**Mobile bedside limb trainer**

**Who needs it**
- Rehabilitation wards and home carers, for patients who can't leave their bed.
- A motorised pedal trainer on a wheeled stand that straddles the bed. It moves weak legs, and brakes stronger ones.
- Arm grips come later and must swap with the foot supports.

**Fit**
- Beds up to 1,150 mm wide.
- Passes lengthwise through a 1,250 mm clear door, wheels turned any way.
- Crank centre at 800 mm or lower, raised under power by at least 280 mm in 25 s or less.
- Foot centres at most 370 mm apart.
- Two foot circles: at least 200 mm across for adults, at most 180 mm for small patients.
- Mass at most 60 kg.

**Training**
- Two legs of 20 kg each, up to 7 kg out of balance, turned continuously.
- 60 rpm driven, either way; braking up to 100 rpm.
- 15 N m peak crank torque.
- Stops and reverses on a spasm.
- Slings for calves up to 400 mm round, 300 N on their support, rising and falling in turn. Set for leg length without tools.

**Loads and surroundings**
- One foot pushes 300 N along the bed; the stand must stay put at every height.
- Indoors, wiped daily with disinfectant.
- At most 50 dB(A) at 1 m.

**Power and safety**
- 230 V, 50 Hz, earthed socket; 100 W while training.
- IEC 60601-1.
- One stop key ends all powered motion.

**Business**
- 150 a year.
- Production cost at most €3,000 each. Tooling must pay back within the first year.

The designer's answer:

## What the legs ask of the machine

The large foot circle is 220 mm, so the crank radius is 110 mm. Seven kilograms out of balance need up to 7 × 9.81 × 0.11 = 7.6 N m in every turn. The small circle is 160 mm, from a second pedal thread at 80 mm.

The lift raises about 35 kg of machine and 40 kg of legs, some 750 N. The crank sits 391 mm ahead of the columns. Weight twists the beam most when the slings carry 300 N at the mast's foremost setting, 673 mm ahead, with the legs' other 92 N and the drive unit's 128 N at the crank: 300 × 0.673 + 220 × 0.391 = 288 N m, half to each column.

## Options weighed

| Choice | Taken | Alternative and why it loses |
|---|---|---|
| Lift | A column each side | One column carries 750 N × 0.605 m = 450 N m. Its guides are 210 mm apart at full height, so each level sees 2.1 kN. Friction at 0.2 adds 860 N to the 750 N; one screw gives 707 N. |
| Reduction | Two ribbed belts | One belt from a 20 mm pinion needs a pulley of about 477 mm in a 340 mm housing. A self-locking worm can't be pedalled against. |
| Motor | Flat disc motor, 46 mm with encoder | A motor 100 mm long adds 54 mm on its side: 332 + 54 = 386 mm between the feet, over the limit. |
| Housing | Vacuum-formed shells | Injection tools at, say, €30,000 add €200 to each of the first 150 units. |
| Mast setting | Face teeth drawn in by a knob | Friction at 3 kN, 0.15 and 10 mm radius holds 4.5 N m; the sling asks for 89. |

## Straddling and lifting

The columns stand 1,210 mm apart on centres, leaving 1,160 mm between them. The moving tube, 50 × 70 mm, slides over a fixed 40 × 60 mm tube, so the joint's mouth faces down, away from spills. Thirty-two acetal pads guide the two columns.

Each column has a worm gear motor and a Tr20 × 4 screw. At 30% efficiency, 1.5 N m gives 2π × 0.30 × 1.5 / 0.004 = 707 N. At the top of travel the guides carry 144 / 0.21 = 686 N at each level. Each screw then needs 375 + 2 × 686 × 0.2 = 650 N. Screws and worms lock themselves.

The beam is a folded channel with a screwed cover underneath. The cover makes it a closed box; an open 3 mm channel has little stiffness against the twist. The mains splitter, lift control and relay sit inside.

## Turning legs, and being turned by them

The housing ends 56 mm in front of the crank, so the crank carries the 90 mm pulley and a layshaft carries the 140 mm one. The belt cords run about 1.2 mm outside the rims: 92.4/27.4 × 142.4/22.4 = 21.4 to 1. At 89% efficiency:

- Continuous: 0.45 × 21.4 × 0.89 = 8.6 N m.
- Peak: 0.8 × 21.4 × 0.89 = 15.2 N m.

The motor turns at 1,284 rpm for 60 at the crank. Braking 8.5 N m at 100 rpm takes in 89 W. About 70 W of that should reach a 100 W resistor on the chassis, with a blown heat sink behind it.

Two 6003 bearings, 54 mm apart on centres, carry the crankshaft. A 300 N push at the pedal, 166 mm out, loads the nearer one with 300 × 201 / 54 = 1.1 kN. At the keyseat's end the shaft sees 300 × 135 / 320 mm³ = 127 MPa, and at the cotter's notch 300 × 101 / 282 mm³ = 107.

Each pedal spindle seats on a 90° cone, tightened to 45 N m. The crank runs both ways, so thread hand alone can't keep a pedal tight. The spindle's 12 mm neck sees 300 × 93.1 / 169.6 mm³ = 165 MPa without preload. At a friction of 0.1 the 45 N m pull it with about 21 kN, which adds 21,000 / 113 mm² = 186 MPa.

## Slinging the legs

A cord over an 80 mm sheave carries two hooks, so one leg rises as the other sinks. The sheave hangs on a ball and turns into line. At the foremost setting the ball is 295 mm ahead of the mast's pivot: 300 N gives 89 N m, and 89,000 / 1,372 mm³ = 65 MPa in the 30 × 2.5 mm tube. Thirty-six teeth give 10° steps, and stops leave five settings.

## Pieces at 150 a year

Stock sections, sheet and turned bar need little dedicated tooling.

| Pieces | Material | Process and what it asks |
|---|---|---|
| Feet, column tubes | S235 | Sawn and drilled, the feet notched; straight lengths |
| Beam, motor boxes | S355 | Laser, folding; one sheet thickness each |
| Chassis | S355, 6 mm | Laser; small holes after welding |
| Beam cover, band | DC01, 2 mm | Laser; band rolled |
| Mast | S235 tube | One bend |
| Shells | ABS V0, 4 mm sheet | Vacuum forming; 3° draft, 15 mm edge radius |
| Spill shield | ABS V0, 2 mm sheet | Sawn, drilled, bent hot along two lines |
| Crankshaft, layshaft | C45 | Turned, milled, bearing seats ground |
| Crank arms | S355 | Laser, drilled, reamed |
| Spindles, swivel screw | 42CrMo4 | Turned from hardened and tempered bar |
| Pedal hubs | 6061-T6 | Milled |
| Foot plates | 5052-H32 | Laser; separate rolled heel wall |
| Pads, sheave | Acetal | Turned |
| Handset case | PA12 | Powder printing, no tool |

Castors, motors, lift screws, bearings, belts, supply, resistor, display and connectors are bought.

## Power and the stop loop

The mains cord enters the moving beam, where a splitter fuses both poles. One branch feeds the crank unit's medical 24 V, 100 W supply. The other feeds the lift control through a relay. A coiled lead reaches the handset.

The housing's vents let liquid in, and the crank unit's supply carries mains behind them. A spill shield on the chassis covers it: a roof that falls outward, and a wall 4 mm in front of the supply's outer face. Its flange is to be bedded in silicone, so that nothing runs down behind it. The boot over the inlet's tabs is to be filled with silicone once the leads are on. Neither seal is in the model yet.

The stop key's break contact, the stop relay's own contact and the resistor's thermal switch form one loop. It holds in the relays of crank and lift, so opening it cuts both. The motor's encoder lets the controller see a spasm slow the crank.

## Building and reaching it again

1. Weld and coat the frames.
2. Put the shafts into their hubs and bolt these to the chassis.
3. Fit motor, belts and electrics, with the spill shield over the supply, and tension the belts by jack screws.
4. Close the shells, then fit the cranks.
5. Build the columns and add feet and castors.
6. Lower the beam on, and fit cradle and cover.
7. Hang the drive unit; add pedals, mast and handset.

For service, pressing out a cotter lets the crank arm slide off. The far shell follows once its screws are out, and the near one once the top post behind the far shell is unscrewed too.

## Check against the brief

| Target | Verdict |
|---|---|
| Bed 1,150 mm | Met: 1,160 mm, from the castors' tops at 107 mm up to the gussets' lower tips at 686 mm with the lift down; below that, castors turned inward reach under the bed |
| Door 1,250 mm | Met: about 1,115 mm over castors and brake pedals |
| Crank height and lift | Height and stroke met: 721 mm, plus 320 mm. The 20 s under full load are to be tested, as each screw gives 707 N against 650 |
| Foot spacing | Met: 332 mm |
| Foot circles | Met: 220 and 160 mm |
| Mass | Met as drawn: 51 kg, which leaves 9 for the changes below |
| 7 kg imbalance at 60 rpm | Torque met by calculation: 8.6 N m against 7.6; the motor's heat in the housing is to be tested |
| Braking at 100 rpm | To be tested for heat |
| 15 N m peak | To be tested at low speed, as 15.2 N m rests on an assumed 89%. Missed at 60 rpm: the motor's 108 W output exceeds the supply; the change is below |
| Spasm response | To be tested |
| Slings | Calf size met: 545 mm of cloth covers 400 and the 100 mm hook tape; tool-free setting met by the knob, with the limit below; at 300 N the mast's tube passes statically, 65 MPa against 235; its welds, fatigue and the rest of the load path are to be tested |
| 300 N push | Spindle neck and crankshaft pass statically, with 351 MPa against 750 and 127 against 305; the other parts and fatigue to be tested |
| Stand stays put | Missed: 345 N m tip it at full height and 249 at the lowest; about 165 hold it with the legs' weight off. All 40 kg of the legs on the pedals would make that about 380, but the hips bear part: with half on the pedals it is (165 + 380) / 2 = 273. Whether the braked castors slide is to be tested: unladen they need a friction of 300 / (51 × 9.81) = 0.6, or gripping feet on the extensions |
| Noise, disinfectant, IEC 60601-1 | To be tested, with the supply's cooling behind its spill shield |
| Earthed 230 V socket, training power 100 W | Socket met: plug CEE 7/7, 250 V 10 A. Power to be tested; 8.5 N m at 60 rpm is 53 W at the crank |
| One stop key | To be tested; the loop is laid out to drop both relays |
| Arm grips | Thread provided; grips not designed |
| €3,000, tooling | Not costed; formed shells, printed handset, laser-cut sheet and stock belts serve it |

A trade-off I accept:

- The lift draws up to 200 W more while it runs.

What must change:

- At the mast's end settings the pulley block, turned fore and aft, can't hang plumb: it leans 10° that way and the mast moves 20°. The swivel screw needs a longer neck, so that the cheeks' ears clear the mast.
- The crank unit's 100 W supply can't give 15 N m at 60 rpm. It needs a larger one, unless the buyer confirms that the peak is for slow turning.
- Without the legs' weight only about 165 N m hold the stand, so a 300 N push tips it. The feet need extensions that fold out behind, over (345 − 165) / (51 × 9.81) = 0.36 m further back than the castors, and a switch that blocks crank and lift until they are out; both add mass.
- The crank has no holding brake, so one leg strapped in alone can drop with 20 × 9.81 × 0.11 = 21.6 N m. It needs a spring-applied, power-released brake for that torque; its room, and how gently it stops moving legs, must be worked out.

None of the four is in the model that follows yet, and I won't release it until all that are needed are.

design.py (build123d, millimetres) builds the pieces and their assembly, and ends with product, the parts list, where each made piece names the folder of its shop programs. Its other words: bodies: what moves as one, the first standing still; joins: how the copies of a body hold; joints: a tree, each at 0 in the pose drawn; after: joints that move first; holds_by: the pair that keeps a setting, or hand, or load; stops: copies that meet at the end of a range; couples: gears, screws, belts and cables; cables: drawn only; order: each copy with the way it comes from, and how far; show: about six seconds of the product at work; comes_out: pulls right out; slack: loose by nature, but captive; carries: the load of its use; yearly: how many are made in a year; spec: the ratings, loads, sizes and flows of such a product; turn: leaves its place by turning; drives: what moves each axis; tools: tool points with their payload; unit: two parts of one bought reducer or screw. Part 1 of 4:

FILE: design.py
import functools
import math

from build123d import *


UP = (Align.CENTER, Align.CENTER, Align.MIN)
DOWN = (Align.CENTER, Align.CENTER, Align.MAX)
SIDES = (-1, 1)
CORNERS = ((-1, -1), (1, -1), (1, 1), (-1, 1))
PITCH = {3: 0.5, 4: 0.7, 5: 0.8, 6: 1, 8: 1.25, 10: 1.5, 12: 1.75, 14: 1.25}  # ISO metric coarse, and the fine thread of the pedals
CLEAR = {3: 3.4, 4: 4.5, 5: 5.5, 6: 6.6, 8: 9}  # ISO 273 medium
LEAD_IN = 0.5
EDGE_BREAK = 0.3  # on cut edges that a hand meets
SPACER_BORE, SPACER_EDGE = 8.4, 0.3


def sin(angle):
    return math.sin(math.radians(angle))


def cos(angle):
    return math.cos(math.radians(angle))


def tan(angle):
    return math.tan(math.radians(angle))


def polar(radius, angle, centre=(0, 0)):
    return centre[0] + radius * cos(angle), centre[1] + radius * sin(angle)


def grid(dx, dy, centre=(0, 0)):
    return [(centre[0] + a * dx, centre[1] + b * dy) for a, b in CORNERS]


# Feet and castors
STAND_W, STAND_L = 1270, 956
LEG_X = 605  # leaves 1160 between the columns, for beds to 1150
FOOT_Y, FOOT_TOP = -255, 125
FOOT, FOOT_WALL, FOOT_R = 50, 4, 6
FOOT_END, CAP_L, CAP_R = 18, 13, 12
FOOT_L = STAND_L - 2 * CAP_L
NOTCH_FLAT, NOTCH_END, NOTCH_R = 77, 117, 10  # from the tube's end
STEM_IN, STEM_D, STEM_L, STEM_VENT = 12, 12, 13, 8
BLOCK_W, BLOCK_L, BLOCK_T = 40, 40, FOOT_END - FOOT_WALL
PEG_X, PEG_D, PEG_L = 14, 6, 8
ACCESS_D = 14.5  # lets an M8 head into a tube
WHEEL_D, WHEEL_W, WHEEL_HUB, WHEEL_GAP, TRAIL, AXLE_D = 100, 19, 86, 32, 32, 8
CASTOR_H = FOOT_TOP - FOOT_END
AXLE_Z = WHEEL_D / 2 - CASTOR_H
SWIVELS = (-10, 205, 70, 115)  # the way each castor trails

# Columns
STROKE = 320
OUTER_W, OUTER_D, INNER_W, INNER_D, TUBE_WALL, TUBE_R = 50, 70, 40, 60, 2.5, 4
MOUTH_Z, BOX_Z = 142, 736
INNER_TOP = 712
END_T = 10  # the plates that close the inner tube
INNER_L = INNER_TOP - FOOT_TOP - 2 * END_T
BASE_HOLES = grid(10, 20)
BASE_SEAM = 2  # a side: the base plate is so much under the inner tube, whose end takes a fillet weld of this leg all round, which the pads pass
PASSAGE = 1  # a side: the box's opening is so much over the bore, so that pads of any grade pass
PAD_D, PAD_T, PAD_IN, PAD_EDGE = 14, 2.35, 20, 11  # two beside each corner of the inner tube, clear of the seam
PAD_PEG, PAD_PRESS = 5, 0.08  # pressed into a reamed hole
PAD_GRADES, PAD_STEP = (1.55, 3.15), 0.1  # pads are picked to the measured gap of each pair of tubes, for 0.05 to 0.1 of play a side
WIPER_T = 1
BOX_W, BOX_H, BOX_T, BOX_IN, BOX_OUT = 83.3, 38, 3, -155, 26.5
GUSSET_L, GUSSET_H, GUSSET_T, GUSSET_Y = 83, 50, 4, 28
SIDE_SCREW_X, SIDE_SCREW_Z = (-137, 9), 763  # from the column's axis; they draw the flanges of box and motor plate up to the beam
CLINCH = {6: (8.75, 11, 4)}  # self-clinching nuts: hole, body and height
SEAT_W, SEAT_H, SEAT_T, SEAT_IN, SEAT_OUT, SEAT_HOLE = 76.8, 35, 3, -53, 23, 23  # motor plate
SEAT_SCREWS = [(-45, s * 6) for s in SIDES]  # hold it to the box's floor; the beam's end screws lie on the other side of the thrust
SEAT_Z = BOX_Z + BOX_T
THRUST_W, THRUST_D, THRUST_T, THRUST_R, THRUST_HOLE = 44, 60, 13, 6, 22  # bearing block
LIFT_SCREWS = ((16, 21), (16, -21), (-16, -21))
LEAD_D, LEAD, LEAD_HEX = 20, 4, 8  # Tr20x4 to ISO 2904, whose root is 15.5
LEAD_COLLAR, LEAD_COLLAR_L = 15, 4  # turned clean under the root: a full shoulder for the bearing
NUT_D, NUT_UP, NUT_DOWN, NUT_FLANGE, NUT_HOLE_Y = 28, 14, 18, 7, 22
STOP_WASHER = (28, 9, 3)  # DIN 440 R
GEAR_D, GEAR_H, GEAR_LUG, CAN_D, CAN_Y, CAN_FROM, CAN_TO = 42, 28, 8, 34, 15, -36, -118  # lift motor
LEAD_L = STROKE + NUT_UP + NUT_DOWN + THRUST_T - 8  # under the bearing

# Beam
BEAM_TOP, BEAM_W, BEAM_H, BEAM_T = 780, 90, 63, 3
BEAM_TIP, BEAM_STEP, BEAM_TAPER_X, BEAM_BELLY_X = 24, 43, 498, 493
BEAM_L = STAND_W - 2 * BEAM_T
LIP, LIP_X = 18, 440
COVER_T, COVER_Z = 2, BEAM_TOP - BEAM_H
COVER_SCREWS = [(x, s * 34.5) for x in range(-420, 421, 120) for s in SIDES]
SWITCH_X, SWITCH_CUT, SWITCH_RIM = 135, (37, 21), 3.5
CONTROL_X, CONTROL = -260, (260, 50, 42)
CONTROL_SCREWS = [(CONTROL_X + s * 110, 0) for s in SIDES]
SPLITTER_X, SPLITTER = 215, (60, 40, 26)
SPLITTER_SCREWS = [(SPLITTER_X + s * 20, 0) for s in SIDES]
RELAY_X, RELAY, LINK_WAY = 20, (50, 40, 22), (-26, 12)  # cuts the lift's supply; its coil's lead comes in by a grommet
RELAY_SCREWS = [(RELAY_X + s * 15, 0) for s in SIDES]
BUSH_X, BUSH_HOLE, BUSH_FLATS, MAINS_D = (325, -50), 12.7, 11.4, 7
EARTH_X, BOND_AT, TOOTHED_T = 100, (0, -14), 0.5  # earth points of the cover, and of the beam on its backing plate
PLUG_AT = (-820, 368)  # the cord ends behind the far leg

# Cradle and mast; places are (y, z)
ARM, ARM_WALL, ARM_R, SLOPE = 30, 4, 5, 34
KNEE, KNEE_R, ARM_FROM = (-345, 1024), 25, 20  # where the arm's upper face meets the level top, and where the tube starts
SHOE, SHOE_T, SHOE_Y = (76, 100), 6, -7
SHOE_SCREWS = grid(27, 27)
BACKING, BACKING_T = (76, 74), 10
PLUG_WELDS, PLUG_WELD_D = [(s * 14, 4) for s in SIDES], 10  # hold the backing plate, dressed flush under the shoe
ARM_L = (KNEE[1] - ARM / 2 * cos(SLOPE) - BEAM_TOP - SHOE_T) / sin(SLOPE)  # along its axis, from the knee
HANGERS = (80, 260)  # along the arm
RAIL_W, RAIL_T, RAIL_END = 20, 16, 14
RUN_OUT, RUN_OUT_ANGLE = 60, 12  # the rail tapers away toward the crown, which spreads the pedals' rocking along its seam
RAIL_ENDS = HANGERS[0] - RAIL_END - RUN_OUT, HANGERS[1] + RAIL_END
PIVOT, PIVOT_HOLE, LEAN = (-378, 1024), 8.5, 20
SWING = 21  # to the mast's stops, each way from its middle setting
LUG_T, TAPPED_T, LUG_R, LUG_LAP, LUG_DROP, LUG_NOSE, LUG_NOSE_R = 5, 7, 15, 22, 26, 55, 9
TEETH, TOOTH_ANGLE, TOOTH_TIP = 36, 60, 0.5  # Hirth teeth set the mast in steps of 10 degrees; their tips stand so far over the pitch plane
ROSETTE, ROSETTE_H, ROSETTE_X = (15, 25), 2, 7.5  # the toothed ring's diameters and height, and its pitch plane from the mast's axis
MAST_D, MAST_WALL, MAST_FOOT, MAST_RISE, MAST_NOSE, MAST_BEND, TILT = 30, 2.5, 22, 340, 124, 90, 4
MAST_FROM, MAST_SPIGOT, MAST_NECK = 26, 20, 21  # the tube starts on a solid foot, whose flats end at its neck
MAST_FLAT = 2  # lets the foot slide out of the teeth
PIN_D, PIN_DROP = 8, 17  # stops the foot's heel when the mast stands upright
PIN_AT = polar(-PIN_DROP, 90 + LEAN - SWING, polar(-(MAST_D + PIN_D) / 2, LEAN - SWING))
MAST_CORNER = polar(MAST_RISE, 90 + LEAN, PIVOT)
MAST_TIP = polar(MAST_NOSE, 180 - TILT, MAST_CORNER)
SLEEVE_D, SLEEVE_L, KNOB_D, KNOB_H, KNOB_STUD = 12, 25, 40, 26, 60
KNOB_SLACK, KNOB_OUT = 2 * 360, 11 * 360  # the turns that free the teeth, and the whole mast

# Cord pulley
SHEAVE = (-583, 1274)
SHEAVE_D, SHEAVE_W, CORD_R, CORD_D = 80, 14, 36, 5
SHEAVE_PRESS = 0.09  # on its bearing
CHEEK_D, CHEEK_T, CHEEK_GAP, CHEEK_TAB, CHEEK_DROP, EAR_Z, EAR_R = 92, 2, 18, 30, 48, 49.5, 4
CHEEK_SPACER, CHEEK_BORE = 14, 6.2
EYE_L, EYE_T, EYE_HOLE, EYE_LIP, EYE_SCREW_Y = 34, 10, 13, 5.5, 12  # between the cheeks' ears
SWIVEL_BALL, SWIVEL_PLAY, SWIVEL_FLAT, SWIVEL_NECK, SWIVEL_REACH = 16, 0.1, 6, 8, 9  # the ball-headed screw that the block hangs on
SWIVEL_THREAD, SWIVEL_THREAD_L, SWIVEL_RELIEF = 6, 10, (4.6, 2)
SWIVEL_KEY, SWIVEL_PILOT = (5, 4), (5.1, 5.5)  # hexagon socket and its pilot hole: size and depth
SWIVEL_Z = EAR_Z + EYE_T / 2 - EYE_LIP  # the ball's middle, over the sheave's axis
SWIVEL_TILT, SWIVEL_LEAN = 21, 10  # each way, across the sheave's plane and in it
BOSS_D, BOSS_L, BOSS_THREAD = 12, 20, 12  # in the mast's underside
HOOKS, HOOK_TURNS, FERRULE_UP, FERRULE_L = ((-590, 957), (-566, 976)), (20, -40), 36, 30
HOOK_L, HOOK_WIRE, HOOK_W, HOOK_EYE = 50, 5, 25, 8  # DIN 5299 C

# Handset
HAND_W, HAND_H, HAND_T, HAND_R, HAND_ARCH, HAND_EDGE, HAND_WALL, HAND_SPLIT = 78, 148, 24, 9, 3, 4, 2, 11
HAND_RISE = 28  # its middle over the mast's tip
SCREEN, SCREEN_Y = (54, 95), 9
BROW_SLOT, BROW_SLOT_Y, BROW_SLOT_DEEP = (18, 2), 63, 0.8  # sunk in the face over the screen
DISPLAY, DISPLAY_TAIL = (62, 104, 4), 59
KEY, KEY_X, KEY_Y = (24, 14), 13.5, -54
KEY_BODY = (18, 9, 8)
HAND_SCREWS = grid(28, 64.5)
HAND_BOARD, HAND_NOTCH, TAIL_NOTCH, BOARD_T = (66, 137), (36, 18), (12, 12), 1.6  # its parts face the back, and the leads come round by the notches
LEAD_SOCKET, KEY_SOCKET, TAIL_SOCKET = (10.8, 5, 4.3), (7, 5, 4.3), (8, 5.6, 2)  # side entry: JST GH, and a flat-cable socket
SOCKETS_Y, TAIL_SOCKET_Y = HAND_NOTCH[1] - HAND_BOARD[1] / 2 + 3, HAND_BOARD[1] / 2 - TAIL_NOTCH[1] - 4
RELIEF_D, RELIEF_NECK, RELIEF_L = 9, 7, 46
LEAD_WIRE, COIL_R, COIL_PITCH, COIL_TURNS = 4, 4.5, 6, 30
COIL_FROM, COIL_TOWARD = (-9, -636, 1238), (-28, -552, 1078)
HOLDER_T, HOLDER_PLAY, HOLDER_EAR, HOLDER_LIP, HOLDER_BACK, HOLDER_FOOT = 2, 0.8, 24, 7, 56, 12

# Drive unit; places are (back, up) from the crank's axis, and its z is the product's x
CRANK = (-391, 721)
FRONT, BOTTOM, TOP, BROW, WAIST = -56, -66, 274, 3, 70
BAND_W, BAND_T = 20, 2
CROWN = KNEE[0] - CRANK[0] - (ARM + RAIL_T - BAND_T - (KNEE[1] - CRANK[1] - TOP) * cos(SLOPE)) / sin(SLOPE)  # where the top starts to slope
REAR = 270
OUTLINE = [(FRONT, BOTTOM, 40), (REAR, BOTTOM, 40), (REAR, TOP - (REAR - CROWN) * tan(SLOPE), 40), (CROWN, TOP, 40),
           (FRONT + (TOP - WAIST) * tan(BROW), TOP, 25), (FRONT, WAIST, 2000)]  # corners and their radii
SHELL_EDGE, SHELL_DRAFT, SHELL_RIM, SHELL_PLAY = 15, 3, 6, 0.9
SHELL_T, SHELL_SIDE = 3.3, 2.9  # what forming leaves of a sheet of 4
PLATE_T = 6
FACE = PLATE_T / 2
POSTS = ((4, 56), (238, -34), (238, 70))  # the rear two
POST_L, POST_STUD = 50, 12
TOP_POST, PILLAR_D, INSERT = (5, 245), 14, (5, 8)  # holds the top of both shells from the far side
HALF_W = FACE + POST_L + SHELL_T
SHAFT_HOLE = 19
COOLER_AT = (70, 0)  # braking resistor on the near face of the chassis, heat sink and fan behind it
VENT_L, VENT_W = 50, 5
NEAR_VENTS = [(190, -30 + 12 * k) for k in range(7)]  # air comes in over the motor
FAR_VENTS = [(5, 208 + 12 * k) for k in range(3)] + [(COOLER_AT[0], COOLER_AT[1] + 9 * k) for k in range(-2, 3)]  # and at the top; the fan blows it out
INLET_V, INLET_CUT, INLET_ROOM = 12, (27.5, 47.5), 54  # IEC 60320 C14 with switch and two fuses
LINK_V, LINK_D, LINK_TAIL, LINK_PLUG_L = 52, 10, 12, 30  # socket M8 to IEC 61076-2-104, for the lift's relay
PANEL_V, INLET_PANEL, INLET_NOTCH = 24, (44, 90), (17, 78)
ROCKER_Y, SOCKET_Y = 14, -13.5
LEAD_U, GROMMET_HOLE = -16, 8

LAY, MOTOR, MOTOR_TRAVEL = (50, 125), (172, 55), 21  # for a belt PJ 559; the level slots give a path of 543 to 575
MOTOR_WAY = math.degrees(math.atan2(LAY[1] - MOTOR[1], LAY[0] - MOTOR[0]))
IDLER_AT, IDLER_SLOT = (35.5, 72), (28, 50)  # for a belt PJ 483; the slot gives a path of 493 to 468
IDLER_D, IDLER_W, IDLER_LIFT, IDLER_SEAT = 35, 22, 8, 30
JACK_LUG, JACK_Z, JACK_L, JACK_SCREW_X = (28, 10, 10), 5, 35, 9  # a screw in each lug pushes the idler or the motor along its slot
JACKS = ((IDLER_AT, 0, 35), (MOTOR, MOTOR_WAY, 61))  # what it pushes, the way to the lug, and how far
RIB, RIB_ROOT, RIB_DEPTH, RIB_ANGLE, BELT_BACK, BELT_RIB = 2.34, 0.5, 2, 40, 1.8, 1.7  # ISO 9982 section PJ
CRANK_BELT_Z, MOTOR_BELT_Z, CRANK_RIBS, MOTOR_RIBS = 23, -24, 8, 4
BEARINGS = {6003: (17, 35, 10), 6001: (12, 28, 8), 6000: (10, 26, 8), 3201: (12, 32, 15.9)}
BORE_CLIPS = {35: (1.5, 37, 1.6), 32: (1.2, 33.7, 1.3), 28: (1.2, 29.4, 1.3), 26: (1.2, 27.2, 1.3)}  # DIN 472: thickness, groove diameter and width
SHAFT_CLIP = (1, 11.5, 1.1)  # DIN 471 for a shaft of 12
CRANK_HUB = dict(bearing=6003, body=43, flange=70, pcd=57, screw=6, turn=0, seats=(-40, 14))
LAY_HUB = dict(bearing=6001, body=36, flange=60, pcd=49, screw=5, turn=45, seats=(-20, 0))
HUB_FLANGE, HUB_LIP, HUB_MOUTH = 8, 2, 4
CRANK_PULLEY = dict(d=90, ribs=CRANK_RIBS, width=22, recess=72, web=5, boss=32, boss_l=13, bore=16, key=5, screw=5)
LAY_PULLEY = dict(d=140, ribs=MOTOR_RIBS, width=14, recess=124, web=5, boss=24, boss_l=12, bore=10, key=3, screw=4)
LAY_PINION = dict(d=25, ribs=CRANK_RIBS, width=22, recess=0, web=22, boss=22, boss_l=10, bore=10, key=3, screw=4)
MOTOR_PINION = dict(d=20, ribs=MOTOR_RIBS, width=14, recess=0, web=14, boss=18, boss_l=11, bore=8, key=0, screw=4)
KEYWAY = {5: (3, 2.3), 3: (1.8, 1.4)}  # DIN 6885: depth in the shaft and in the hub
KEY_L, KEYSEAT_L, CRANK_KEY_Z, LAY_KEY_Z = 16, 16.2, 39, (-34.5, 35)
CRANK_COLLAR, SHAFT_PLAY, LAY_COLLAR, LAY_END = 22, 0.03, 15, 44
MOTOR_D, MOTOR_L, MOTOR_PILOT, MOTOR_PCD, MOTOR_SHAFT, MOTOR_FLAT, ENCODER_D, ENCODER_L = 100, 34, 25, 60, 33, 0.5, 44, 12
INDEX_R, INDEX_TURN, INDEX_GAP, MAGNET = 39.5, 135, 2, (4, 2)

SUPPLY_AT, SUPPLY = (150, -23), (103, 62, 40)
SUPPLY_SCREWS = grid(42, 22, SUPPLY_AT)
SHIELD_U, SHIELD_OUT, SHIELD_T, SHIELD_SCREWS = (97, 219), 49, 2, ((122, 22), (212, 22))  # keeps what enters by the vents off the supply
RESISTOR, RESISTOR_HOLES = (65, 47, 24), ((-17.5, -18.5), (17.5, 18.5))
SINK, SINK_BASE, SINK_ROOM, SINK_FINS, FIN_T = (70, 47, 34), 6, 30, 7, 1.2
SINK_HOLES = [(x, -y) for x, y in RESISTOR_HOLES]
FAN, FAN_T, FAN_FLANGE, FAN_HUB, FAN_HOLES = 50, 15, 3, 24, grid(20, 20)
BOARD_AT, BOARD, BOARD_LIFT = (10, 190), ((-45, -35), (85, -35), (85, 11), (50, 35), (-45, 35)), 8
BOARD_HOLES = [*grid(40.5, 30.5), (80.5, -30.5), (80.5, 7)]
POWER_SOCKETS = {"supply": (78, -8), "motor": (47, 1), "resistor": (37, -19)}
POWER_PITCH, POWER_PIN = 3.96, 1.7  # JST VH
POWER_POLES = {"supply": 2, "motor": 4, "resistor": 3}  # only the outer two are wired, so a plug on the wrong header closes no circuit
SIGNAL_SOCKETS = {"encoder": (-12, 29), "index": (-24, -29), "handset": (-33, 12), "cooler": (54, -29), "lift": (68, -29)}
SIGNAL_PITCH, POLES = 2.5, {"encoder": 5, "index": 5, "handset": 6, "cooler": 4, "lift": 2}  # JST XH
WAYS, WAY_HOLE = ((-33, 138), (218, -36), (105, 28)), 10  # grommets through the chassis
INLET_EARTH, SUPPLY_EARTH = (234, 52), (229, -52)
CLIP_T, CLIP_W, CLIP_REACH, CLIP_END = 1.2, 10, 10, 15  # nylon P-clips
LANE = [polar(14, 270 - SLOPE, polar(along, -SLOPE, (CROWN, TOP))) for along in (255, 228, 166, 138)]  # of the supply's lead
CLIPS = [(LANE[1], 270 - SLOPE), (LANE[2], 270 - SLOPE), ((22, 232), 90), ((-38, 90), 0)]  # the cable's place, and the way to the screw

# Cranks and pedals; a pedal's y points to the toe and its z to the foot
CRANK_IN, CRANK_T, CRANK_BOSS, CRANK_ARM, CRANK_END, CRANK_R, CRANK_POSE = 62, 15, 28, 18, 26, 110, 16
CRANK_HOLES = (80, CRANK_R)
COTTER_D, COTTER_L, COTTER_BODY, COTTER_THREAD, WEDGE = 9.5, 43, 26, 6, 4  # a cycle's crank cotter, 3/8 inch
COTTER_X, COTTER_PAST, COTTER_SEAT = 8.5, 9, 15  # from the shaft's axis: the cotter's axis, the thin end of its wedge, and the end of its nut's seat
COTTER_FLAT = (COTTER_X - COTTER_THREAD / 2 - COTTER_PAST * tan(WEDGE)) * cos(WEDGE)  # the floor of the shaft's notch
COTTER_PLAY, COTTER_NOTCH_R = 0.2, 1  # in the notch, whose walls set the arm along the shaft
SPINDLE_THREAD, SPINDLE_COLLAR, SPINDLE_FLATS, SPINDLE_GAP, SPINDLE_SEAT, SPINDLE_SHOULDER = 14, 20, 17, 8, 11.5, 16  # pedal thread M14 x 1.25
SPINDLE_CONE, SPINDLE_NECK, NECK_R = 19, 12, 1.5  # a seat of 90 degrees, and the round relief under it
NECK_Z = (SPINDLE_NECK - SPINDLE_CONE) / 2 + NECK_R * (1 - math.sqrt(2))  # where the relief runs into the seat without a step
SPINDLE_KEY, SPINDLE_PILOT = (6, 6), (6.1, 8)  # hexagon socket and its pilot hole: size and depth
PEDAL_X, PEDAL_POSE, STRAP_POSE = 166, (22, 24), (32, 72)
SOLE_Z, SOLE_T, HEEL_Y, HEEL_R, FLARE, TOE_Y, TOE_TIP = -10, 3, -58, 50, 5, 140, 160
WALL_T, WALL_H, WALL_TOE, WALL_BREAK = 2, 38, 13, 30
TREAD_T, TREAD_IN = 1.5, 14
PEDAL_HUB, PEDAL_HUB_T, PEDAL_FOOT, PEDAL_FOOT_L = 40, 21.5, 8, 132
HUB_STUDS, WEIGHT_STUDS = grid(24, 10), [(-22, -65), (22, -65)]
WEIGHT_T, WEIGHT_IN, WEIGHT_Y = 10, 3, -40  # hangs the pedal toe up
YOKE_Y, YOKE_Z, YOKE_W, YOKE_HALF, YOKE_T = 31, 28, 18, 64, 3
STRAP_W, STRAP_T, STRAP_R, STRAP_REACH, STRAP_TAIL, STRAP_LAP = 30, 2, 48, 88, 20, 30

# Leg cuffs, lying folded on the beam
CUFF_X, CUFF_W, CUFF_L, CUFF_T, CUFF_FOLD, CUFF_WAIST, CUFF_FLAP, CUFF_RAISE = (360, 350), 66, 185, 1.5, 2, 22, 40, 55
CUFF_GAP, CUFF_NIP, CUFF_TOP, CUFF_END = 0.2, 30, 170, 12  # three layers, 545 in all, for legs to 450 round
CUFF_UNDER = CUFF_FOLD + 4 * CUFF_T  # from the ring down to its underside
HOOK_TAPE = (100, 50, 1)
RING_W, RING_WIRE = 24, 3


# Features that many pieces share

def rounded(corners):
    """A face through (x, y) or (x, y, radius) corners."""
    with BuildSketch() as face:
        Polygon(*[c[:2] for c in corners], align=None)
        for x, y, radius in (c for c in corners if len(c) == 3):
            fillet(face.vertices().sort_by_distance((x, y, 0))[0], radius)
    return face.sketch


def half_section(profile):
    """The face that is turned about z, from (radius, z) corners."""
    return Plane.XZ * rounded(profile)


def tube_section(width, depth, wall, radius):
    with BuildSketch() as section:
        RectangleRounded(width, depth, radius)
        RectangleRounded(width - 2 * wall, depth - 2 * wall, radius - wall, mode=Mode.SUBTRACT)
    return section.sketch


def channel_section(width, height, thick):
    """A U that stands on y = 0, bent at a radius of one thickness."""
    w, v = width / 2, width / 2 - thick
    return rounded([(-w, height), (-w, 0, 2 * thick), (w, 0, 2 * thick), (w, height), (v, height), (v, thick, thick), (-v, thick, thick), (-v, height)])


def holes(d, places, plane=Plane.XY, depth=None):
    """Plain holes into a plane, or right through it."""
    with Locations(*[plane.location * Pos(*place) for place in places]):
        Cylinder(d / 2, depth or 3000, align=DOWN if depth else (Align.CENTER,) * 3, mode=Mode.SUBTRACT)


def blind_hole(d, depth, place):
    """A drilled hole with its point, down from a place."""
    point = d / 2 / tan(59)
    with Locations(place):
        Cylinder(d / 2, depth, align=DOWN, mode=Mode.SUBTRACT)
        with Locations((0, 0, -depth)):
            Cone(0, d / 2, point, align=DOWN, mode=Mode.SUBTRACT)


def tapped_hole(d, depth, place):
    """A blind thread, drilled three pitches deeper."""
    blind_hole(tap_drill(d), depth + 3 * PITCH[d], place)
    with Locations(place):
        Cylinder(d / 2, depth, align=DOWN, mode=Mode.SUBTRACT)


def tap_drill(d):
    return {8: 6.8, 12: 10.2}.get(d, d - PITCH[d])


def steps(*lands):
    """The half section of a shaft from (diameter, from z, to z) lands, with a lead-in at each step."""
    profile = [(0, lands[0][1])]
    for k, (d, start, end) in enumerate(lands):
        before, after = (lands[j][0] if 0 <= j < len(lands) else 0 for j in (k - 1, k + 1))
        rise, fall = (min(LEAD_IN, max(d - other, 0) / 5) for other in (before, after))
        profile += [(d / 2 - rise, start), (d / 2, start + rise)] if rise else [(d / 2, start)]
        profile += [(d / 2, end - fall), (d / 2 - fall, end)] if fall else [(d / 2, end)]
    return profile + [(0, lands[-1][2])]


def ring(outside, inside, length, edge=0.0):
    with BuildPart() as part:
        Cylinder(outside / 2, length, align=UP)
        Cylinder(inside / 2, length, align=UP, mode=Mode.SUBTRACT)
        if edge:
            chamfer(part.edges().filter_by(GeomType.CIRCLE), edge)
    return part.part


# Feet

def notch_line():
    """The underside of a foot's end, as (y, z) with the radius of its inside corner."""
    end = FOOT_L / 2
    return [(end, -FOOT_END), (end - NOTCH_FLAT, -FOOT_END, NOTCH_R), (end - NOTCH_END, -FOOT)]


def make_foot_tube():
    with BuildPart() as foot:
        extrude(Plane.XZ * Pos(0, -FOOT / 2) * tube_section(FOOT, FOOT, FOOT_WALL, FOOT_R), FOOT_L / 2, both=True)
        for side in SIDES:  # room for the castors to swivel
            notch = [(side * c[0], *c[1:]) for c in (*notch_line(), (FOOT_L / 2, -FOOT))]
            extrude(Plane.YZ * rounded(notch), FOOT, both=True, mode=Mode.SUBTRACT)
        column = [(x, y - FOOT_Y) for x, y in BASE_HOLES]
        holes(CLEAR[8], column, depth=FOOT_WALL)
        holes(ACCESS_D, column, Plane.XY.offset(FOOT_WALL - FOOT), FOOT_WALL)
        holes(STEM_VENT, [(0, side * (FOOT_L / 2 - STEM_IN)) for side in SIDES])
    return foot.part


def make_castor_block():
    with BuildPart() as block:
        with Locations((0, STEM_IN - BLOCK_L / 2, 0)):
            Box(BLOCK_W, BLOCK_L, BLOCK_T, align=UP)
        holes(STEM_D, [(0, 0)])  # M12 castor stem
        for side in SIDES:
            blind_hole(PEG_D, PEG_L + 1, Pos(side * PEG_X, STEM_IN, BLOCK_T / 2) * Rot(-90, 0, 0))
    return block.part


def make_foot_cap():
    with BuildPart() as cap:
        extrude(rounded([(-FOOT / 2, 0), (FOOT / 2, 0), (FOOT / 2, CAP_L, CAP_R), (-FOOT / 2, CAP_L, CAP_R)]), FOOT_END)
        fillet(cap.faces().sort_by(Axis.Z)[-1].edges().filter_by(lambda e: e.center().Y > 0.1), 2)
        with Locations(*[Pos(side * PEG_X, 0, BLOCK_T / 2) * Rot(90, 0, 0) for side in SIDES]):
            Cylinder(PEG_D / 2 - 0.15, PEG_L, align=UP)
        chamfer(cap.edges().group_by(Axis.Y)[0], LEAD_IN)
    return cap.part


def make_castor_stem():
    with BuildPart() as stem:
        revolve(half_section(steps((12, -45, -3), (22, -3, 0), (STEM_D, 0, STEM_L))), Axis.Z)
    return stem.part


def make_castor_hood():
    half = WHEEL_GAP / 2 - 0.5
    with BuildPart() as hood:
        with BuildSketch(Plane.XZ):
            with Locations((TRAIL, AXLE_Z)):
                Circle(WHEEL_D / 2 - 3)
            Polygon((0, -3), (0, AXLE_Z - 32), (TRAIL, AXLE_Z), (TRAIL + 8, AXLE_Z + 46), (half, -3), align=None)
            Rectangle(WHEEL_D, 2 * WHEEL_D, align=(Align.MAX, Align.MAX), mode=Mode.SUBTRACT)
        extrude(amount=half, both=True)
        with Locations((0, 0, -3)):
            Cylinder(half, -AXLE_Z + 29, align=DOWN)
        with Locations(Pos(TRAIL, 0, AXLE_Z) * Rot(90, 0, 0)):
            Cylinder(AXLE_D / 2, WHEEL_GAP + 28)
        holes(12.1, [(0, 0)], depth=45.5)
    return hood.part


def make_castor_pedal():
    """The brake: tread on the lower tab to lock the wheels, on the upper one to free them."""
    hood = WHEEL_D / 2 - 3
    with BuildPart() as pedal:
        with BuildSketch(Plane.XZ):
            Polygon(polar(hood - 5, -4), (hood + 9, -4), (hood + 9, 3), polar(hood + 4, 20), polar(hood + 10, 44), polar(hood + 9, 49), polar(hood - 5, 56), align=None)
            Circle(hood, mode=Mode.SUBTRACT)
        extrude(amount=WHEEL_GAP / 2 - 2, both=True)
        with BuildSketch(Plane.XY.offset(-4)):
            with Locations((hood + 14, 0)):
                RectangleRounded(19, 48, 7)
        extrude(amount=6)
    return pedal.part


def make_castor_wheel():
    r = WHEEL_HUB / 2
    with BuildPart() as wheel:
        revolve(half_section([(AXLE_D / 2 + 0.05, 0), (r, 0), (r, WHEEL_W, 1.5), (0, WHEEL_W + 1.5), (0, 14.5), (AXLE_D / 2 + 0.05, 14.5)]), Axis.Z)
    return wheel.part


def make_castor_tyre():
    with BuildPart() as tyre:
        revolve(half_section([(WHEEL_HUB / 2, 0), (WHEEL_D / 2, 0, 3), (WHEEL_D / 2, WHEEL_W - 1, 4), (WHEEL_HUB / 2, WHEEL_W - 1)]), Axis.Z)
    return tyre.part


# Columns; x points away from the bed

def beside_corners(side):
    """Where the two pads lie across a side of the inner tube."""
    return [s * (side / 2 - PAD_EDGE) for s in SIDES]


def column_tube(width, depth, length, pads_at):
    with BuildPart() as tube:
        extrude(tube_section(width, depth, TUBE_WALL, TUBE_R), length)
        holes(PAD_PEG, [(x, pads_at) for x in beside_corners(INNER_W)], Plane.XZ)
        holes(PAD_PEG, [(y, pads_at) for y in beside_corners(INNER_D)], Plane.YZ)
    return tube.part


def make_inner_tube():
    return column_tube(INNER_W, INNER_D, INNER_L, INNER_L + END_T - PAD_IN)


def make_outer_tube():
    return column_tube(OUTER_W, OUTER_D, BOX_Z - MOUTH_Z, PAD_IN)


def make_base_plate():
    with BuildPart() as plate:
        with BuildSketch():
            RectangleRounded(INNER_W - 2 * BASE_SEAM, INNER_D - 2 * BASE_SEAM, TUBE_R - BASE_SEAM)
        extrude(amount=END_T)
        holes(8, BASE_HOLES)
    return plate.part


def make_nut_plate():
    with BuildPart() as plate:
        with BuildSketch():
            RectangleRounded(INNER_W, INNER_D, TUBE_R)
        extrude(amount=END_T)
        holes(NUT_D + 0.4, [(0, 0)])
        holes(5, [(0, side * NUT_HOLE_Y) for side in SIDES])
    return plate.part


def make_guide_pad():
    with BuildPart() as pad:
        revolve(half_section(steps((PAD_D, -PAD_T, 0), (PAD_PEG + PAD_PRESS, 0, TUBE_WALL))), Axis.Z)
    return pad.part


def make_wiper():
    with BuildPart() as wiper:
        with BuildSketch():
            RectangleRounded(OUTER_W, OUTER_D, TUBE_R)
            RectangleRounded(INNER_W + 0.2, INNER_D + 0.2, TUBE_R, mode=Mode.SUBTRACT)
        extrude(amount=WIPER_T)
    return wiper.part


def box_opening(ledge):
    """The column goes in through the floor, which rests on so much of the outer tube's wall."""
    with BuildSketch() as opening:
        RectangleRounded(OUTER_W - 2 * ledge, OUTER_D - 2 * ledge, TUBE_R)
    return opening.sketch


def make_motor_box(ledge=TUBE_WALL - PASSAGE):
    with BuildPart() as box:
        extrude(Plane.YZ.offset(BOX_IN) * channel_section(BOX_W, BOX_H, BOX_T), BOX_OUT - BOX_IN, dir=(1, 0, 0))
        extrude(box_opening(ledge), BOX_T, mode=Mode.SUBTRACT)
        for x, d in zip(SIDE_SCREW_X, (CLINCH[6][0], CLEAR[6])):
            holes(d, [(x, SIDE_SCREW_Z - BOX_Z)], Plane.XZ)
        holes(CLEAR[5], SEAT_SCREWS)
    return box.part


def make_box_end():
    w, h = BOX_W / 2 - BOX_T - 0.1, BOX_H - BOX_T
    with BuildPart() as end:
        extrude(rounded([(-w, 0, BOX_T + 0.5), (w, 0, BOX_T + 0.5), (w, h), (-w, h)]), BOX_T)
    return end.part


def make_gusset():
    nib = 2
    with BuildPart() as gusset:
        extrude(rounded([(0, 0), (-GUSSET_L, 0), (-GUSSET_L, -nib), (-nib, -GUSSET_H), (0, -GUSSET_H)]), GUSSET_T)
    return gusset.part


def make_motor_plate():
    with BuildPart() as plate:
        extrude(Plane.YZ.offset(SEAT_IN) * channel_section(SEAT_W, SEAT_H, SEAT_T), SEAT_OUT - SEAT_IN, dir=(1, 0, 0))
        holes(SEAT_HOLE, [(0, 0)])
        holes(5, SEAT_SCREWS)
        holes(CLEAR[5], LIFT_SCREWS)
        holes(CLINCH[6][0], [(SIDE_SCREW_X[1], SIDE_SCREW_Z - SEAT_Z)], Plane.XZ)
    return plate.part


def make_bearing_block():
    _, seat, width = BEARINGS[6001]
    with BuildPart() as block:
        with BuildSketch():
            RectangleRounded(THRUST_W, THRUST_D, THRUST_R)
        extrude(amount=-THRUST_T)
        holes(seat, [(0, 0)], depth=width)
        chamfer(block.faces().sort_by(Axis.Z)[-1].inner_wires()[0].edges(), LEAD_IN)
        holes(THRUST_HOLE, [(0, 0)])
        holes(5, LIFT_SCREWS)
    return block.part


def make_lead_screw():
    """Bought with its ends machined; z = 0 is the shoulder under the bearing."""
    journal, _, width = BEARINGS[6001]
    _, groove, slot = SHAFT_CLIP
    with BuildPart() as screw:
        revolve(half_section(steps((LEAD_D, -LEAD_L, -LEAD_COLLAR_L), (LEAD_COLLAR, -LEAD_COLLAR_L, 0), (journal, 0, width + SEAT_T - 0.2))), Axis.Z)
        add(Pos(0, 0, width) * ring(LEAD_D, groove, slot), mode=Mode.SUBTRACT)
        with BuildSketch(Plane.XY.offset(width + SEAT_T - 0.2)):
            RegularPolygon(LEAD_HEX / 2 - 0.03, 6, major_radius=False)
        extrude(amount=GEAR_H - 6)
        tapped_hole(8, 18, Pos(0, 0, -LEAD_L) * Rot(180, 0, 0))
    return screw.part


def make_lead_nut():
    with BuildPart() as nut:
        revolve(half_section(steps((NUT_D, -NUT_DOWN, NUT_UP))), Axis.Z)
        with BuildSketch():
            SlotOverall(2 * NUT_HOLE_Y + 14, NUT_D + 6, rotation=90)
        extrude(amount=NUT_FLANGE)
        holes(LEAD_D + 0.1, [(0, 0)])
        holes(CLEAR[5], [(0, side * NUT_HOLE_Y) for side in SIDES])
    return nut.part


def make_lift_motor():
    with BuildPart() as motor:
        Cylinder(GEAR_D / 2, GEAR_H, align=UP)
        for x, y in LIFT_SCREWS:
            with BuildSketch():
                SlotCenterPoint((0.8 * x, 0.8 * y), (x, y), 11)
            extrude(amount=GEAR_LUG)
        with BuildSketch(Plane.YZ.offset(6)):  # worm housing
            with Locations((CAN_Y, CAN_D / 2)):
                Circle(9)
        extrude(amount=CAN_FROM - 6)
        with BuildSketch(Plane.YZ.offset(CAN_FROM)):
            with Locations((CAN_Y, CAN_D / 2)):
                Circle(CAN_D / 2)
        extrude(amount=CAN_TO - CAN_FROM)
        holes(14.1, [(0, 0)])
        holes(CLEAR[5], LIFT_SCREWS)
    return motor.part


def make_lift_motor_output():
    with BuildPart() as output:
        with BuildSketch():
            Circle(7)
            RegularPolygon(LEAD_HEX / 2, 6, major_radius=False, mode=Mode.SUBTRACT)
        extrude(amount=GEAR_H)
    return output.part


# Beam; z = 0 is its top

def make_beam():
    w, v, t, end = BEAM_W / 2, BEAM_W / 2 - BEAM_T, BEAM_T, BEAM_L / 2
    half = [(w, 0, 2 * t), (w, -BEAM_H, 2 * t), (w - LIP, -BEAM_H), (w - LIP, t - BEAM_H), (v, t - BEAM_H, t), (v, -t, t)]
    with BuildPart() as beam:
        extrude(Plane.YZ * rounded(half + [(-c[0], *c[1:]) for c in half[::-1]]), end, both=True)
        for side in SIDES:  # the sides taper over the motor boxes, and the lips stop short of them
            cut = [(end, -BEAM_TIP), (BEAM_TAPER_X, -BEAM_STEP), (BEAM_BELLY_X, 2 * t - BEAM_H), (LIP_X, 2 * t - BEAM_H), (LIP_X, -BEAM_H), (end, -BEAM_H)]
            extrude(Plane.XZ * rounded([(side * x, z) for x, z in cut]), BEAM_W, both=True, mode=Mode.SUBTRACT)
        holes(CLEAR[6], [(side * (LEG_X + x), SIDE_SCREW_Z - BEAM_TOP) for side in SIDES for x in SIDE_SCREW_X], Plane.XZ)
        holes(CLEAR[8], SHOE_SCREWS, depth=t)
        holes(PLUG_WELD_D, PLUG_WELDS, depth=t)
        holes(5, COVER_SCREWS, Plane.XY.offset(t - BEAM_H), t)
        with Locations((SWITCH_X, 0, 0)):
            Box(*SWITCH_CUT, t, align=DOWN, mode=Mode.SUBTRACT)
    return beam.part


def make_beam_end():
    w = BEAM_W / 2
    with BuildPart() as end:
        extrude(rounded([(-w, -BEAM_TIP, 2), (w, -BEAM_TIP, 2), (w, 0, 2 * BEAM_T), (-w, 0, 2 * BEAM_T)]), BEAM_T)
    return end.part


def make_beam_cover():
    with BuildPart() as cover:
        with BuildSketch():
            RectangleRounded(2 * BEAM_BELLY_X, BEAM_W - 2 * BEAM_T, 3)
        extrude(amount=-COVER_T)
        with BuildSketch():
            with Locations(*[(x, 0) for x in BUSH_X]):
                Circle(BUSH_HOLE / 2)
            Rectangle(BEAM_L, BUSH_FLATS, mode=Mode.INTERSECT)
        extrude(amount=-COVER_T, mode=Mode.SUBTRACT)
        holes(CLEAR[5], COVER_SCREWS)
        holes(CLEAR[4], [*CONTROL_SCREWS, *SPLITTER_SCREWS, *RELAY_SCREWS])
        holes(4, [(EARTH_X, 0)])
        holes(GROMMET_HOLE, [LINK_WAY])
    return cover.part


def make_backing_plate():
    with BuildPart() as plate:
        with BuildSketch():
            RectangleRounded(*BACKING, 5)
        extrude(amount=BACKING_T)
        holes(8, SHOE_SCREWS)
        holes(4, [BOND_AT])
    return plate.part


def make_lift_control():
    with BuildPart() as box:
        Box(*CONTROL, align=UP)
        fillet(box.edges().filter_by(Axis.X).group_by(Axis.Z)[-1], 5)
        with Locations(*[(side * CONTROL[0] / 2, y, 26) for side in SIDES for y in (-15, 0, 15)]):
            Box(8, 11, 11, mode=Mode.SUBTRACT)  # keyed sockets
        holes(4, [(x - CONTROL_X, y) for x, y in CONTROL_SCREWS], Plane.XY.offset(8), 8)
    return box.part


def mains_box(size, middle, screws):
    with BuildPart() as box:
        Box(*size, align=UP)
        fillet(box.edges().filter_by(Axis.Z), 4)
        holes(4, [(x - middle, y) for x, y in screws], Plane.XY.offset(8), 8)
    return box.part


def make_splitter():
    return mains_box(SPLITTER, SPLITTER_X, SPLITTER_SCREWS)


def make_lift_relay():
    return mains_box(RELAY, RELAY_X, RELAY_SCREWS)


def make_lift_switch():
    long, wide = SWITCH_CUT
    with BuildPart() as switch:
        with BuildSketch():
            RectangleRounded(long + 9, wide + 7, 8)
        extrude(amount=SWITCH_RIM, taper=20)  # stands over the rocker, so that nothing laid on the beam presses it
        Box(long - 0.3, wide - 0.3, 18, align=DOWN)
        for side in SIDES:  # snaps
            x = side * (long / 2 - 0.5)
            extrude(Plane.XZ * rounded([(x, -BEAM_T - 0.1), (x + side * 1.1, -BEAM_T - 0.1), (x, -BEAM_T - 8)]), 4, both=True)
        with Locations((0, 0, 2)):
            Box(long - 6, wide - 5, 8, mode=Mode.SUBTRACT)
    return switch.part


def make_lift_rocker():
    half = SWITCH_CUT[0] / 2 - 3.4
    with BuildPart() as rocker:
        extrude(Plane.XZ * rounded([(-half, -2), (half, -2), (half, SWITCH_RIM - 0.5), (0, 1.5), (-half, SWITCH_RIM - 0.5)]), SWITCH_CUT[1] / 2 - 2.7, both=True)
    return rocker.part


def make_cord_bush():
    """Drawn shut; its flats keep the cord from twisting."""
    r, bore = BUSH_HOLE / 2 - 0.1, MAINS_D / 2 + 0.1
    with BuildPart() as bush:
        revolve(half_section([(bore, -COVER_T), (r, -COVER_T), (r, 0.3), (r + 0.6, 0.3), (r - 0.8, 7.9), (bore, 7.9)]), Axis.Z)
        Box(2 * BUSH_HOLE, BUSH_FLATS - 0.2, 2 * BUSH_HOLE, mode=Mode.INTERSECT)
        revolve(half_section([(bore, -COVER_T - 6.6), (r + 1.6, -COVER_T - 6.6, 0.8), (r + 1.6, -COVER_T), (bore, -COVER_T)]), Axis.Z)
    return bush.part


def make_mains_plug():
    with BuildPart() as plug:
        revolve(half_section([(0, 0), (18.4, 0, 1), (18.4, 17.5), (19.7, 17.5), (19.7, 22), (7, 44), (5.5, 53), (0, 53)]), Axis.Z)
        with Locations((-9.5, 0, 0), (9.5, 0, 0)):
            Cylinder(2.4, 19, align=DOWN)
    return plug.part


# Cradle; the side views are drawn about the mast's pivot, as (y, z)

def on_arm(along, under=0):
    """A place so far down the arm from the knee, and so far under its upper face."""
    y, z = polar(under, 270 - SLOPE, polar(along, -SLOPE, KNEE))
    return y - PIVOT[0], z - PIVOT[1]


def make_cradle_arm():
    """Along z from the knee; y is its upper side."""
    with BuildPart() as arm:
        extrude(Pos(0, 0, ARM_FROM) * tube_section(ARM, ARM, ARM_WALL, ARM_R), ARM_L + ARM)
        split(bisect_by=Plane((0, 0, ARM_L), z_dir=(0, -cos(SLOPE), sin(SLOPE))), keep=Keep.BOTTOM)
        with Locations(*[Pos(0, 0, s) * Rot(-90, 0, 0) for s in HANGERS]):
            Cylinder(ACCESS_D / 2, ARM, align=UP, mode=Mode.SUBTRACT)
            Cylinder(CLEAR[8] / 2, ARM, align=DOWN, mode=Mode.SUBTRACT)
    return arm.part


def make_cradle_shoe():
    with BuildPart() as shoe:
        with BuildSketch():
            with Locations((0, SHOE_Y)):
                RectangleRounded(*SHOE, 8)
        extrude(amount=SHOE_T)
        holes(CLEAR[8], SHOE_SCREWS)
        holes(6, [(0, PIVOT[0] + on_arm(ARM_L, ARM / 2)[0])])  # vents the tube
    return shoe.part


def head_front():
    """The mast's heel swings past the lower part of it, and stops on the upper part at the foremost setting."""
    lean = LEAN + SWING
    return [(MAST_D / 2 / cos(lean), 0), (*polar(MAST_FOOT + 4, lean - 90, polar(MAST_D / 2, lean)), 12), on_arm(ARM_FROM, ARM)]


def make_cradle_head():
    """The block that closes the arm."""
    with BuildPart() as head:
        extrude(rounded([*head_front(), on_arm(ARM_FROM), (*on_arm(0), KNEE_R)]), ARM)
    return head.part


def lug_outline():
    end, brow = ARM_FROM + LUG_LAP, polar(LUG_R, 90 + LUG_NOSE)
    nose = brow[0] - (brow[1] + LUG_DROP) / tan(LUG_NOSE), -LUG_DROP, LUG_NOSE_R
    with BuildSketch() as outline:
        add(rounded([(0, 0), brow, nose, (31, -LUG_DROP), (*on_arm(end, ARM - 5), 3), (*on_arm(end, 5), 3), on_arm(-2, 5), (20, -2)]))
        Circle(LUG_R)
    return outline.sketch


def mast_lug(hole, thick, under=0):
    with BuildPart() as lug:
        extrude(Pos(0, 0, -under) * lug_outline(), under + thick, dir=(0, 0, 1))
        holes(hole, [(0, 0)])
        holes(PIN_D + 0.1, [PIN_AT])
    return lug.part


def tooth_root(r):
    """How far a groove's root lies under the pitch plane, at a radius."""
    return r * tan(90 / TEETH) / tan(TOOTH_ANGLE / 2)


def rosette(turn=0):
    """A ring of Hirth teeth that point to +z; z = 0 is their pitch plane, and the first groove lies at an angle."""
    inside, outside = (d / 2 for d in ROSETTE)
    start, half = inside - LEAD_IN, ROSETTE_H * tan(TOOTH_ANGLE / 2)
    vee = Plane.YZ * rounded([(0, 0), (half, ROSETTE_H), (-half, ROSETTE_H)])
    with BuildPart() as teeth:
        add(Pos(0, 0, TOOTH_TIP - ROSETTE_H) * ring(2 * outside, 2 * inside, ROSETTE_H))
        groove = extrude(Pos(start, 0, -tooth_root(start)) * vee, outside - inside + 2 * LEAD_IN, dir=(1, 0, -tooth_root(1)), mode=Mode.PRIVATE)
        with PolarLocations(0, TEETH, turn):
            add(groove, mode=Mode.SUBTRACT)
    return teeth.part


def make_plain_lug():
    return mast_lug(SLEEVE_D + 0.5, LUG_T)

def lug_lap():
    return rounded([*head_front(), on_arm(3 * ARM, ARM), (4 * ARM, 0)])


def make_tapped_lug():
    """The knob draws the mast's foot into its teeth. z = 0 laps head and arm, and its step is welded to the head's front."""
    pitch_plane = ARM / 2 - ROSETTE_X
    with BuildPart() as lug:
        add(mast_lug(8, TAPPED_T, pitch_plane + TOOTH_TIP - ROSETTE_H))
        extrude(lug_lap(), ARM, dir=(0, 0, -1), mode=Mode.SUBTRACT)
        add(Pos(0, 0, -pitch_plane) * Rot(180, 0, 0) * rosette(180 / TEETH))
    return lug.part


def make_mast_pin():
    with BuildPart() as pin:
        Cylinder(PIN_D / 2, LUG_T + ARM + TAPPED_T, align=UP)
    return pin.part


def make_mast_foot():
    """Along the mast from the pivot. Its teeth face the tapped lug, and the knob's sleeve bears on its other flat."""
    spigot = MAST_D - 2 * MAST_WALL - 0.4
    with BuildPart() as foot:
        revolve(half_section(steps((MAST_D, -MAST_FOOT, MAST_FROM), (spigot, MAST_FROM, MAST_FROM + MAST_SPIGOT))), Axis.Z)
        with Locations((MAST_FLAT - MAST_D, 0, MAST_NECK), (ROSETTE_X + TOOTH_TIP - ROSETTE_H + MAST_D / 2, 0, MAST_NECK)):
            Box(MAST_D, MAST_D, MAST_NECK + MAST_FOOT, align=DOWN, mode=Mode.SUBTRACT)
        add(Plane.YZ.offset(ROSETTE_X) * rosette())
        holes(PIVOT_HOLE, [(0, 0)], Plane.YZ)
    return foot.part


def make_mast():
    """About its pivot, as it stands."""
    path = [polar(MAST_FROM, 90 + LEAN), *[(y - PIVOT[0], z - PIVOT[1]) for y, z in (MAST_CORNER, MAST_TIP)]]
    with BuildPart() as mast:
        with BuildLine(Plane.YZ) as line:
            FilletPolyline(*path, radius=MAST_BEND)
        with BuildSketch(Plane(line.line @ 0, z_dir=line.line % 0)):
            Circle(MAST_D / 2)
            Circle(MAST_D / 2 - MAST_WALL, mode=Mode.SUBTRACT)
        sweep()
        holes(BOSS_D + 0.2, [boss_seat()[:2]], Plane.XY.offset(boss_seat()[2] + MAST_D / 2), MAST_D)
    return mast.part


def boss_seat():
    """Where the swivel's axis meets the mast's underside, from the pivot."""
    return 0, SHEAVE[0] - PIVOT[0], MAST_CORNER[1] + (MAST_CORNER[0] - SHEAVE[0]) * tan(TILT) - MAST_D / 2 / cos(TILT) - PIVOT[1]


def make_knob_sleeve():
    return ring(SLEEVE_D, SPACER_BORE, SLEEVE_L, SPACER_EDGE)


def make_knob():
    """DIN 6336."""
    with BuildPart() as knob:
        with BuildSketch(Plane.XY.offset(KNOB_H / 2)) as star:
            Circle(KNOB_D / 2)
            with PolarLocations(KNOB_D * 0.56, 7):
                Circle(KNOB_D * 0.15, mode=Mode.SUBTRACT)
            fillet(star.vertices(), KNOB_D * 0.06)
        extrude(amount=KNOB_H / 2)
        fillet(knob.faces().sort_by(Axis.Z)[-1].edges(), 2)
        Cylinder(7, KNOB_H / 2, align=UP)
        Cylinder(4.5, 15, align=UP, mode=Mode.SUBTRACT)
    return knob.part


def make_knob_stud():
    with BuildPart() as stud:
        revolve(half_section(steps((8, -KNOB_STUD, 0), (9, 0, 15))), Axis.Z)
    return stud.part


# Cord pulley; drawn about the sheave's axis, z

def make_swivel_boss():
    """Welded into the mast's nose; the swivel screw's neck is drawn against z = 0."""
    with BuildPart() as boss:
        revolve(half_section(steps((BOSS_D, 0, BOSS_L))), Axis.Z)
        tapped_hole(SWIVEL_THREAD, BOSS_THREAD, Rot(180, 0, 0))
    return boss.part


def make_swivel_screw():
    """About the middle of its ball, which is too large to pass the eye."""
    root, relief = SWIVEL_RELIEF
    with BuildPart() as screw:
        Sphere((SWIVEL_BALL - SWIVEL_PLAY) / 2)
        split(bisect_by=Plane.XY.offset(-SWIVEL_FLAT))
        revolve(half_section(steps((SWIVEL_NECK, 0, SWIVEL_REACH), (SWIVEL_THREAD, SWIVEL_REACH, SWIVEL_REACH + SWIVEL_THREAD_L))), Axis.Z)
        add(Pos(0, 0, SWIVEL_REACH) * ring(SWIVEL_NECK, root, relief), mode=Mode.SUBTRACT)
        blind_hole(*SWIVEL_PILOT, Pos(0, 0, -SWIVEL_FLAT) * Rot(180, 0, 0))
        hex_socket(SWIVEL_KEY[0], SWIVEL_KEY[1] - SWIVEL_FLAT, SWIVEL_KEY[1])
    return screw.part


def make_pulley_eye():
    """Upright, between the cheeks. Its greased seat hangs on the ball, so that the block turns and leans into line with the legs."""
    with BuildPart() as eye:
        Box(CHEEK_GAP, EYE_L, EYE_T)
        with Locations((0, 0, EYE_T / 2 - EYE_LIP)):
            Sphere(SWIVEL_BALL / 2, mode=Mode.SUBTRACT)
            Cylinder(SWIVEL_BALL / 2, EYE_T, align=DOWN, mode=Mode.SUBTRACT)
        holes(EYE_HOLE, [(0, 0)])
        holes(4, [(side * EYE_SCREW_Y, 0) for side in SIDES], Plane.YZ)
    return eye.part


def make_cheek():
    t, bend, reach = CHEEK_T, 2 * CHEEK_T - CHEEK_DROP, 0.2 - CHEEK_GAP / 2
    with BuildPart() as cheek:
        with BuildSketch():
            Circle(CHEEK_D / 2)
            with Locations((0, EAR_Z + EYE_T / 2)):
                RectangleRounded(EYE_L, EAR_Z, EAR_R, align=(Align.CENTER, Align.MAX))
            with Locations((0, bend)):
                Rectangle(CHEEK_D, CHEEK_D, align=(Align.CENTER, Align.MAX), mode=Mode.SUBTRACT)
                Rectangle(CHEEK_TAB, 10, align=(Align.CENTER, Align.MIN))
        extrude(amount=t)
        guard = [(bend + 1, t), (-CHEEK_DROP, t, 2 * t), (-CHEEK_DROP, reach), (t - CHEEK_DROP, reach), (t - CHEEK_DROP, 0, t), (bend + 1, 0)]
        extrude(Plane.YZ * rounded(guard), CHEEK_TAB / 2, both=True)
        holes(CLEAR[6], [(0, 0)])
        holes(CLEAR[4], [(side * EYE_SCREW_Y, EAR_Z) for side in SIDES])
    return cheek.part


def make_cheek_spacer():
    bore, _, width = BEARINGS[6000]
    with BuildPart() as spacer:
        revolve(half_section(steps((CHEEK_SPACER, (width - CHEEK_GAP) / 2, 0), (bore, 0, width / 2 - 0.2))), Axis.Z)
        holes(CHEEK_BORE, [(0, 0)])
    return spacer.part


def make_sheave():
    seat, width = BEARINGS[6000][1] - SHEAVE_PRESS, BEARINGS[6000][2]
    _, ring_groove, slot = BORE_CLIPS[BEARINGS[6000][1]]
    r, h, groove = SHEAVE_D / 2, SHEAVE_W / 2, CORD_D / 2 + 0.5
    with BuildPart() as sheave:
        with BuildSketch(Plane.XZ):
            Polygon((seat / 2 - 2, -h), (r - LEAD_IN, -h), (r, LEAD_IN - h), (r, h - LEAD_IN), (r - LEAD_IN, h), (seat / 2 + LEAD_IN, h), (seat / 2, h - LEAD_IN),
                    (seat / 2, -width / 2), (seat / 2 - 2, -width / 2), align=None)
            with Locations((CORD_R + 0.5 + 5, 0)):
                SlotCenterToCenter(10, 2 * groove, mode=Mode.SUBTRACT)
        revolve(axis=Axis.Z)
        holes(ring_groove, [(0, 0)], Plane.XY.offset(width / 2 + slot), slot)
    return sheave.part


def make_snap_hook():
    """Hangs by its narrow end from the origin, with its sprung gate shut."""
    small, big = (HOOK_EYE + HOOK_WIRE) / 2, (HOOK_W - HOOK_WIRE) / 2
    low = 1.5 * HOOK_WIRE + big - HOOK_L
    lean = math.degrees(math.asin((big - small) / (-HOOK_EYE / 2 - low)))
    with BuildPart() as hook:
        with BuildLine(Plane.XZ) as line:
            eye = CenterArc((0, -HOOK_EYE / 2), small, lean, 180 - 2 * lean)
            bow = CenterArc((0, low), big, 180 - lean, 180 + 2 * lean)
            Line(eye @ 1, bow @ 0)
            Line(bow @ 1, eye @ 0)
        with BuildSketch(Plane(line.wire() @ 0, z_dir=line.wire() % 0)):
            Circle(HOOK_WIRE / 2)
        sweep(path=line.wire())
        with Locations(Pos(0, 0, -HOOK_EYE / 2) * Rot(0, -lean, 0) * Pos(small, 0, -3)):
            Cylinder(HOOK_WIRE / 2 + 0.5, 22, align=DOWN)  # the gate
    return hook.part


def make_cord_sleeve():
    with BuildPart() as sleeve:
        with BuildSketch():
            SlotCenterToCenter(CORD_D, CORD_D + 2.5, rotation=90)
            SlotCenterToCenter(CORD_D, CORD_D, rotation=90, mode=Mode.SUBTRACT)
        extrude(amount=FERRULE_L)
    return sleeve.part


# Handset; z points out of its face, and z = 0 is its back

def handset_body(inset=0):
    w, h = HAND_W / 2 - inset, HAND_H / 2 - inset
    with BuildPart() as body:
        with BuildSketch(Plane.XY.offset(inset)) as outline:
            with BuildLine():
                Polyline((-w, h - HAND_ARCH), (-w, -h), (w, -h), (w, h - HAND_ARCH))
                ThreePointArc((w, h - HAND_ARCH), (0, h), (-w, h - HAND_ARCH))
            make_face()
            fillet(outline.vertices(), HAND_R - inset)
        extrude(amount=HAND_T - 2 * inset)
        for face in (0, -1):
            fillet(body.faces().sort_by(Axis.Z)[face].edges(), HAND_EDGE - inset)
    return body.part


def handset_half(keep):
    with BuildPart() as half:
        add(handset_body())
        add(handset_body(HAND_WALL), mode=Mode.SUBTRACT)
        with Locations(Pos(0, -HAND_H / 2, HAND_SPLIT) * Rot(90, 0, 0)):
            Cylinder(RELIEF_NECK / 2 + 0.1, 4 * HAND_WALL, mode=Mode.SUBTRACT)
        split(bisect_by=Plane.XY.offset(HAND_SPLIT), keep=keep)
    return half.part


def make_handset_front():
    with BuildPart() as front:
        add(handset_half(Keep.TOP))
        with Locations(*[(x, y, HAND_SPLIT) for x, y in HAND_SCREWS]):
            Cylinder(2.8, HAND_T - HAND_SPLIT - 1, align=UP)
            Cylinder(0.85, 8, align=UP, mode=Mode.SUBTRACT)
        with Locations(*[(side * (HAND_W / 2 - HAND_WALL - 0.9), y, HAND_SPLIT - 2.5) for side in SIDES for y in (-40, 40)]):
            Box(1.2, 16, 5, align=UP)  # tongues that locate the back
        with Locations(*[(side * (HAND_W / 2 - HAND_WALL - 0.5), y, HAND_SPLIT + 0.3) for side in SIDES for y in (-40, 40)]):
            Box(2, 16, 4, align=UP)
        with BuildSketch(Plane.XY.offset(HAND_T)):
            with Locations((0, SCREEN_Y)):
                RectangleRounded(*SCREEN, 1)
            with Locations(*[(side * KEY_X, KEY_Y) for side in SIDES]):
                RectangleRounded(KEY_BODY[0] + 0.6, KEY_BODY[1] + 0.6, 0.5)
        extrude(amount=-HAND_WALL, mode=Mode.SUBTRACT)
        with BuildSketch(Plane.XY.offset(HAND_T)):
            with Locations(*[(side * KEY_X, KEY_Y) for side in SIDES]):
                RectangleRounded(KEY[0] + 0.6, KEY[1] + 0.6, 2.3)
        extrude(amount=-0.6, mode=Mode.SUBTRACT)
        with BuildSketch(Plane.XY.offset(HAND_T)):
            with Locations((0, BROW_SLOT_Y)):
                SlotOverall(*BROW_SLOT)
        extrude(amount=-BROW_SLOT_DEEP, mode=Mode.SUBTRACT)
    return front.part


def make_handset_back():
    with BuildPart() as back:
        add(handset_half(Keep.BOTTOM))
        with Locations(*[(x, y, 1) for x, y in HAND_SCREWS]):
            Cylinder(3.7, HAND_SPLIT - BOARD_T - 1, align=UP)
        holes(2.6, HAND_SCREWS)
        holes(4.8, HAND_SCREWS, Plane.XY.offset(HAND_SPLIT - 4), HAND_SPLIT)
    return back.part
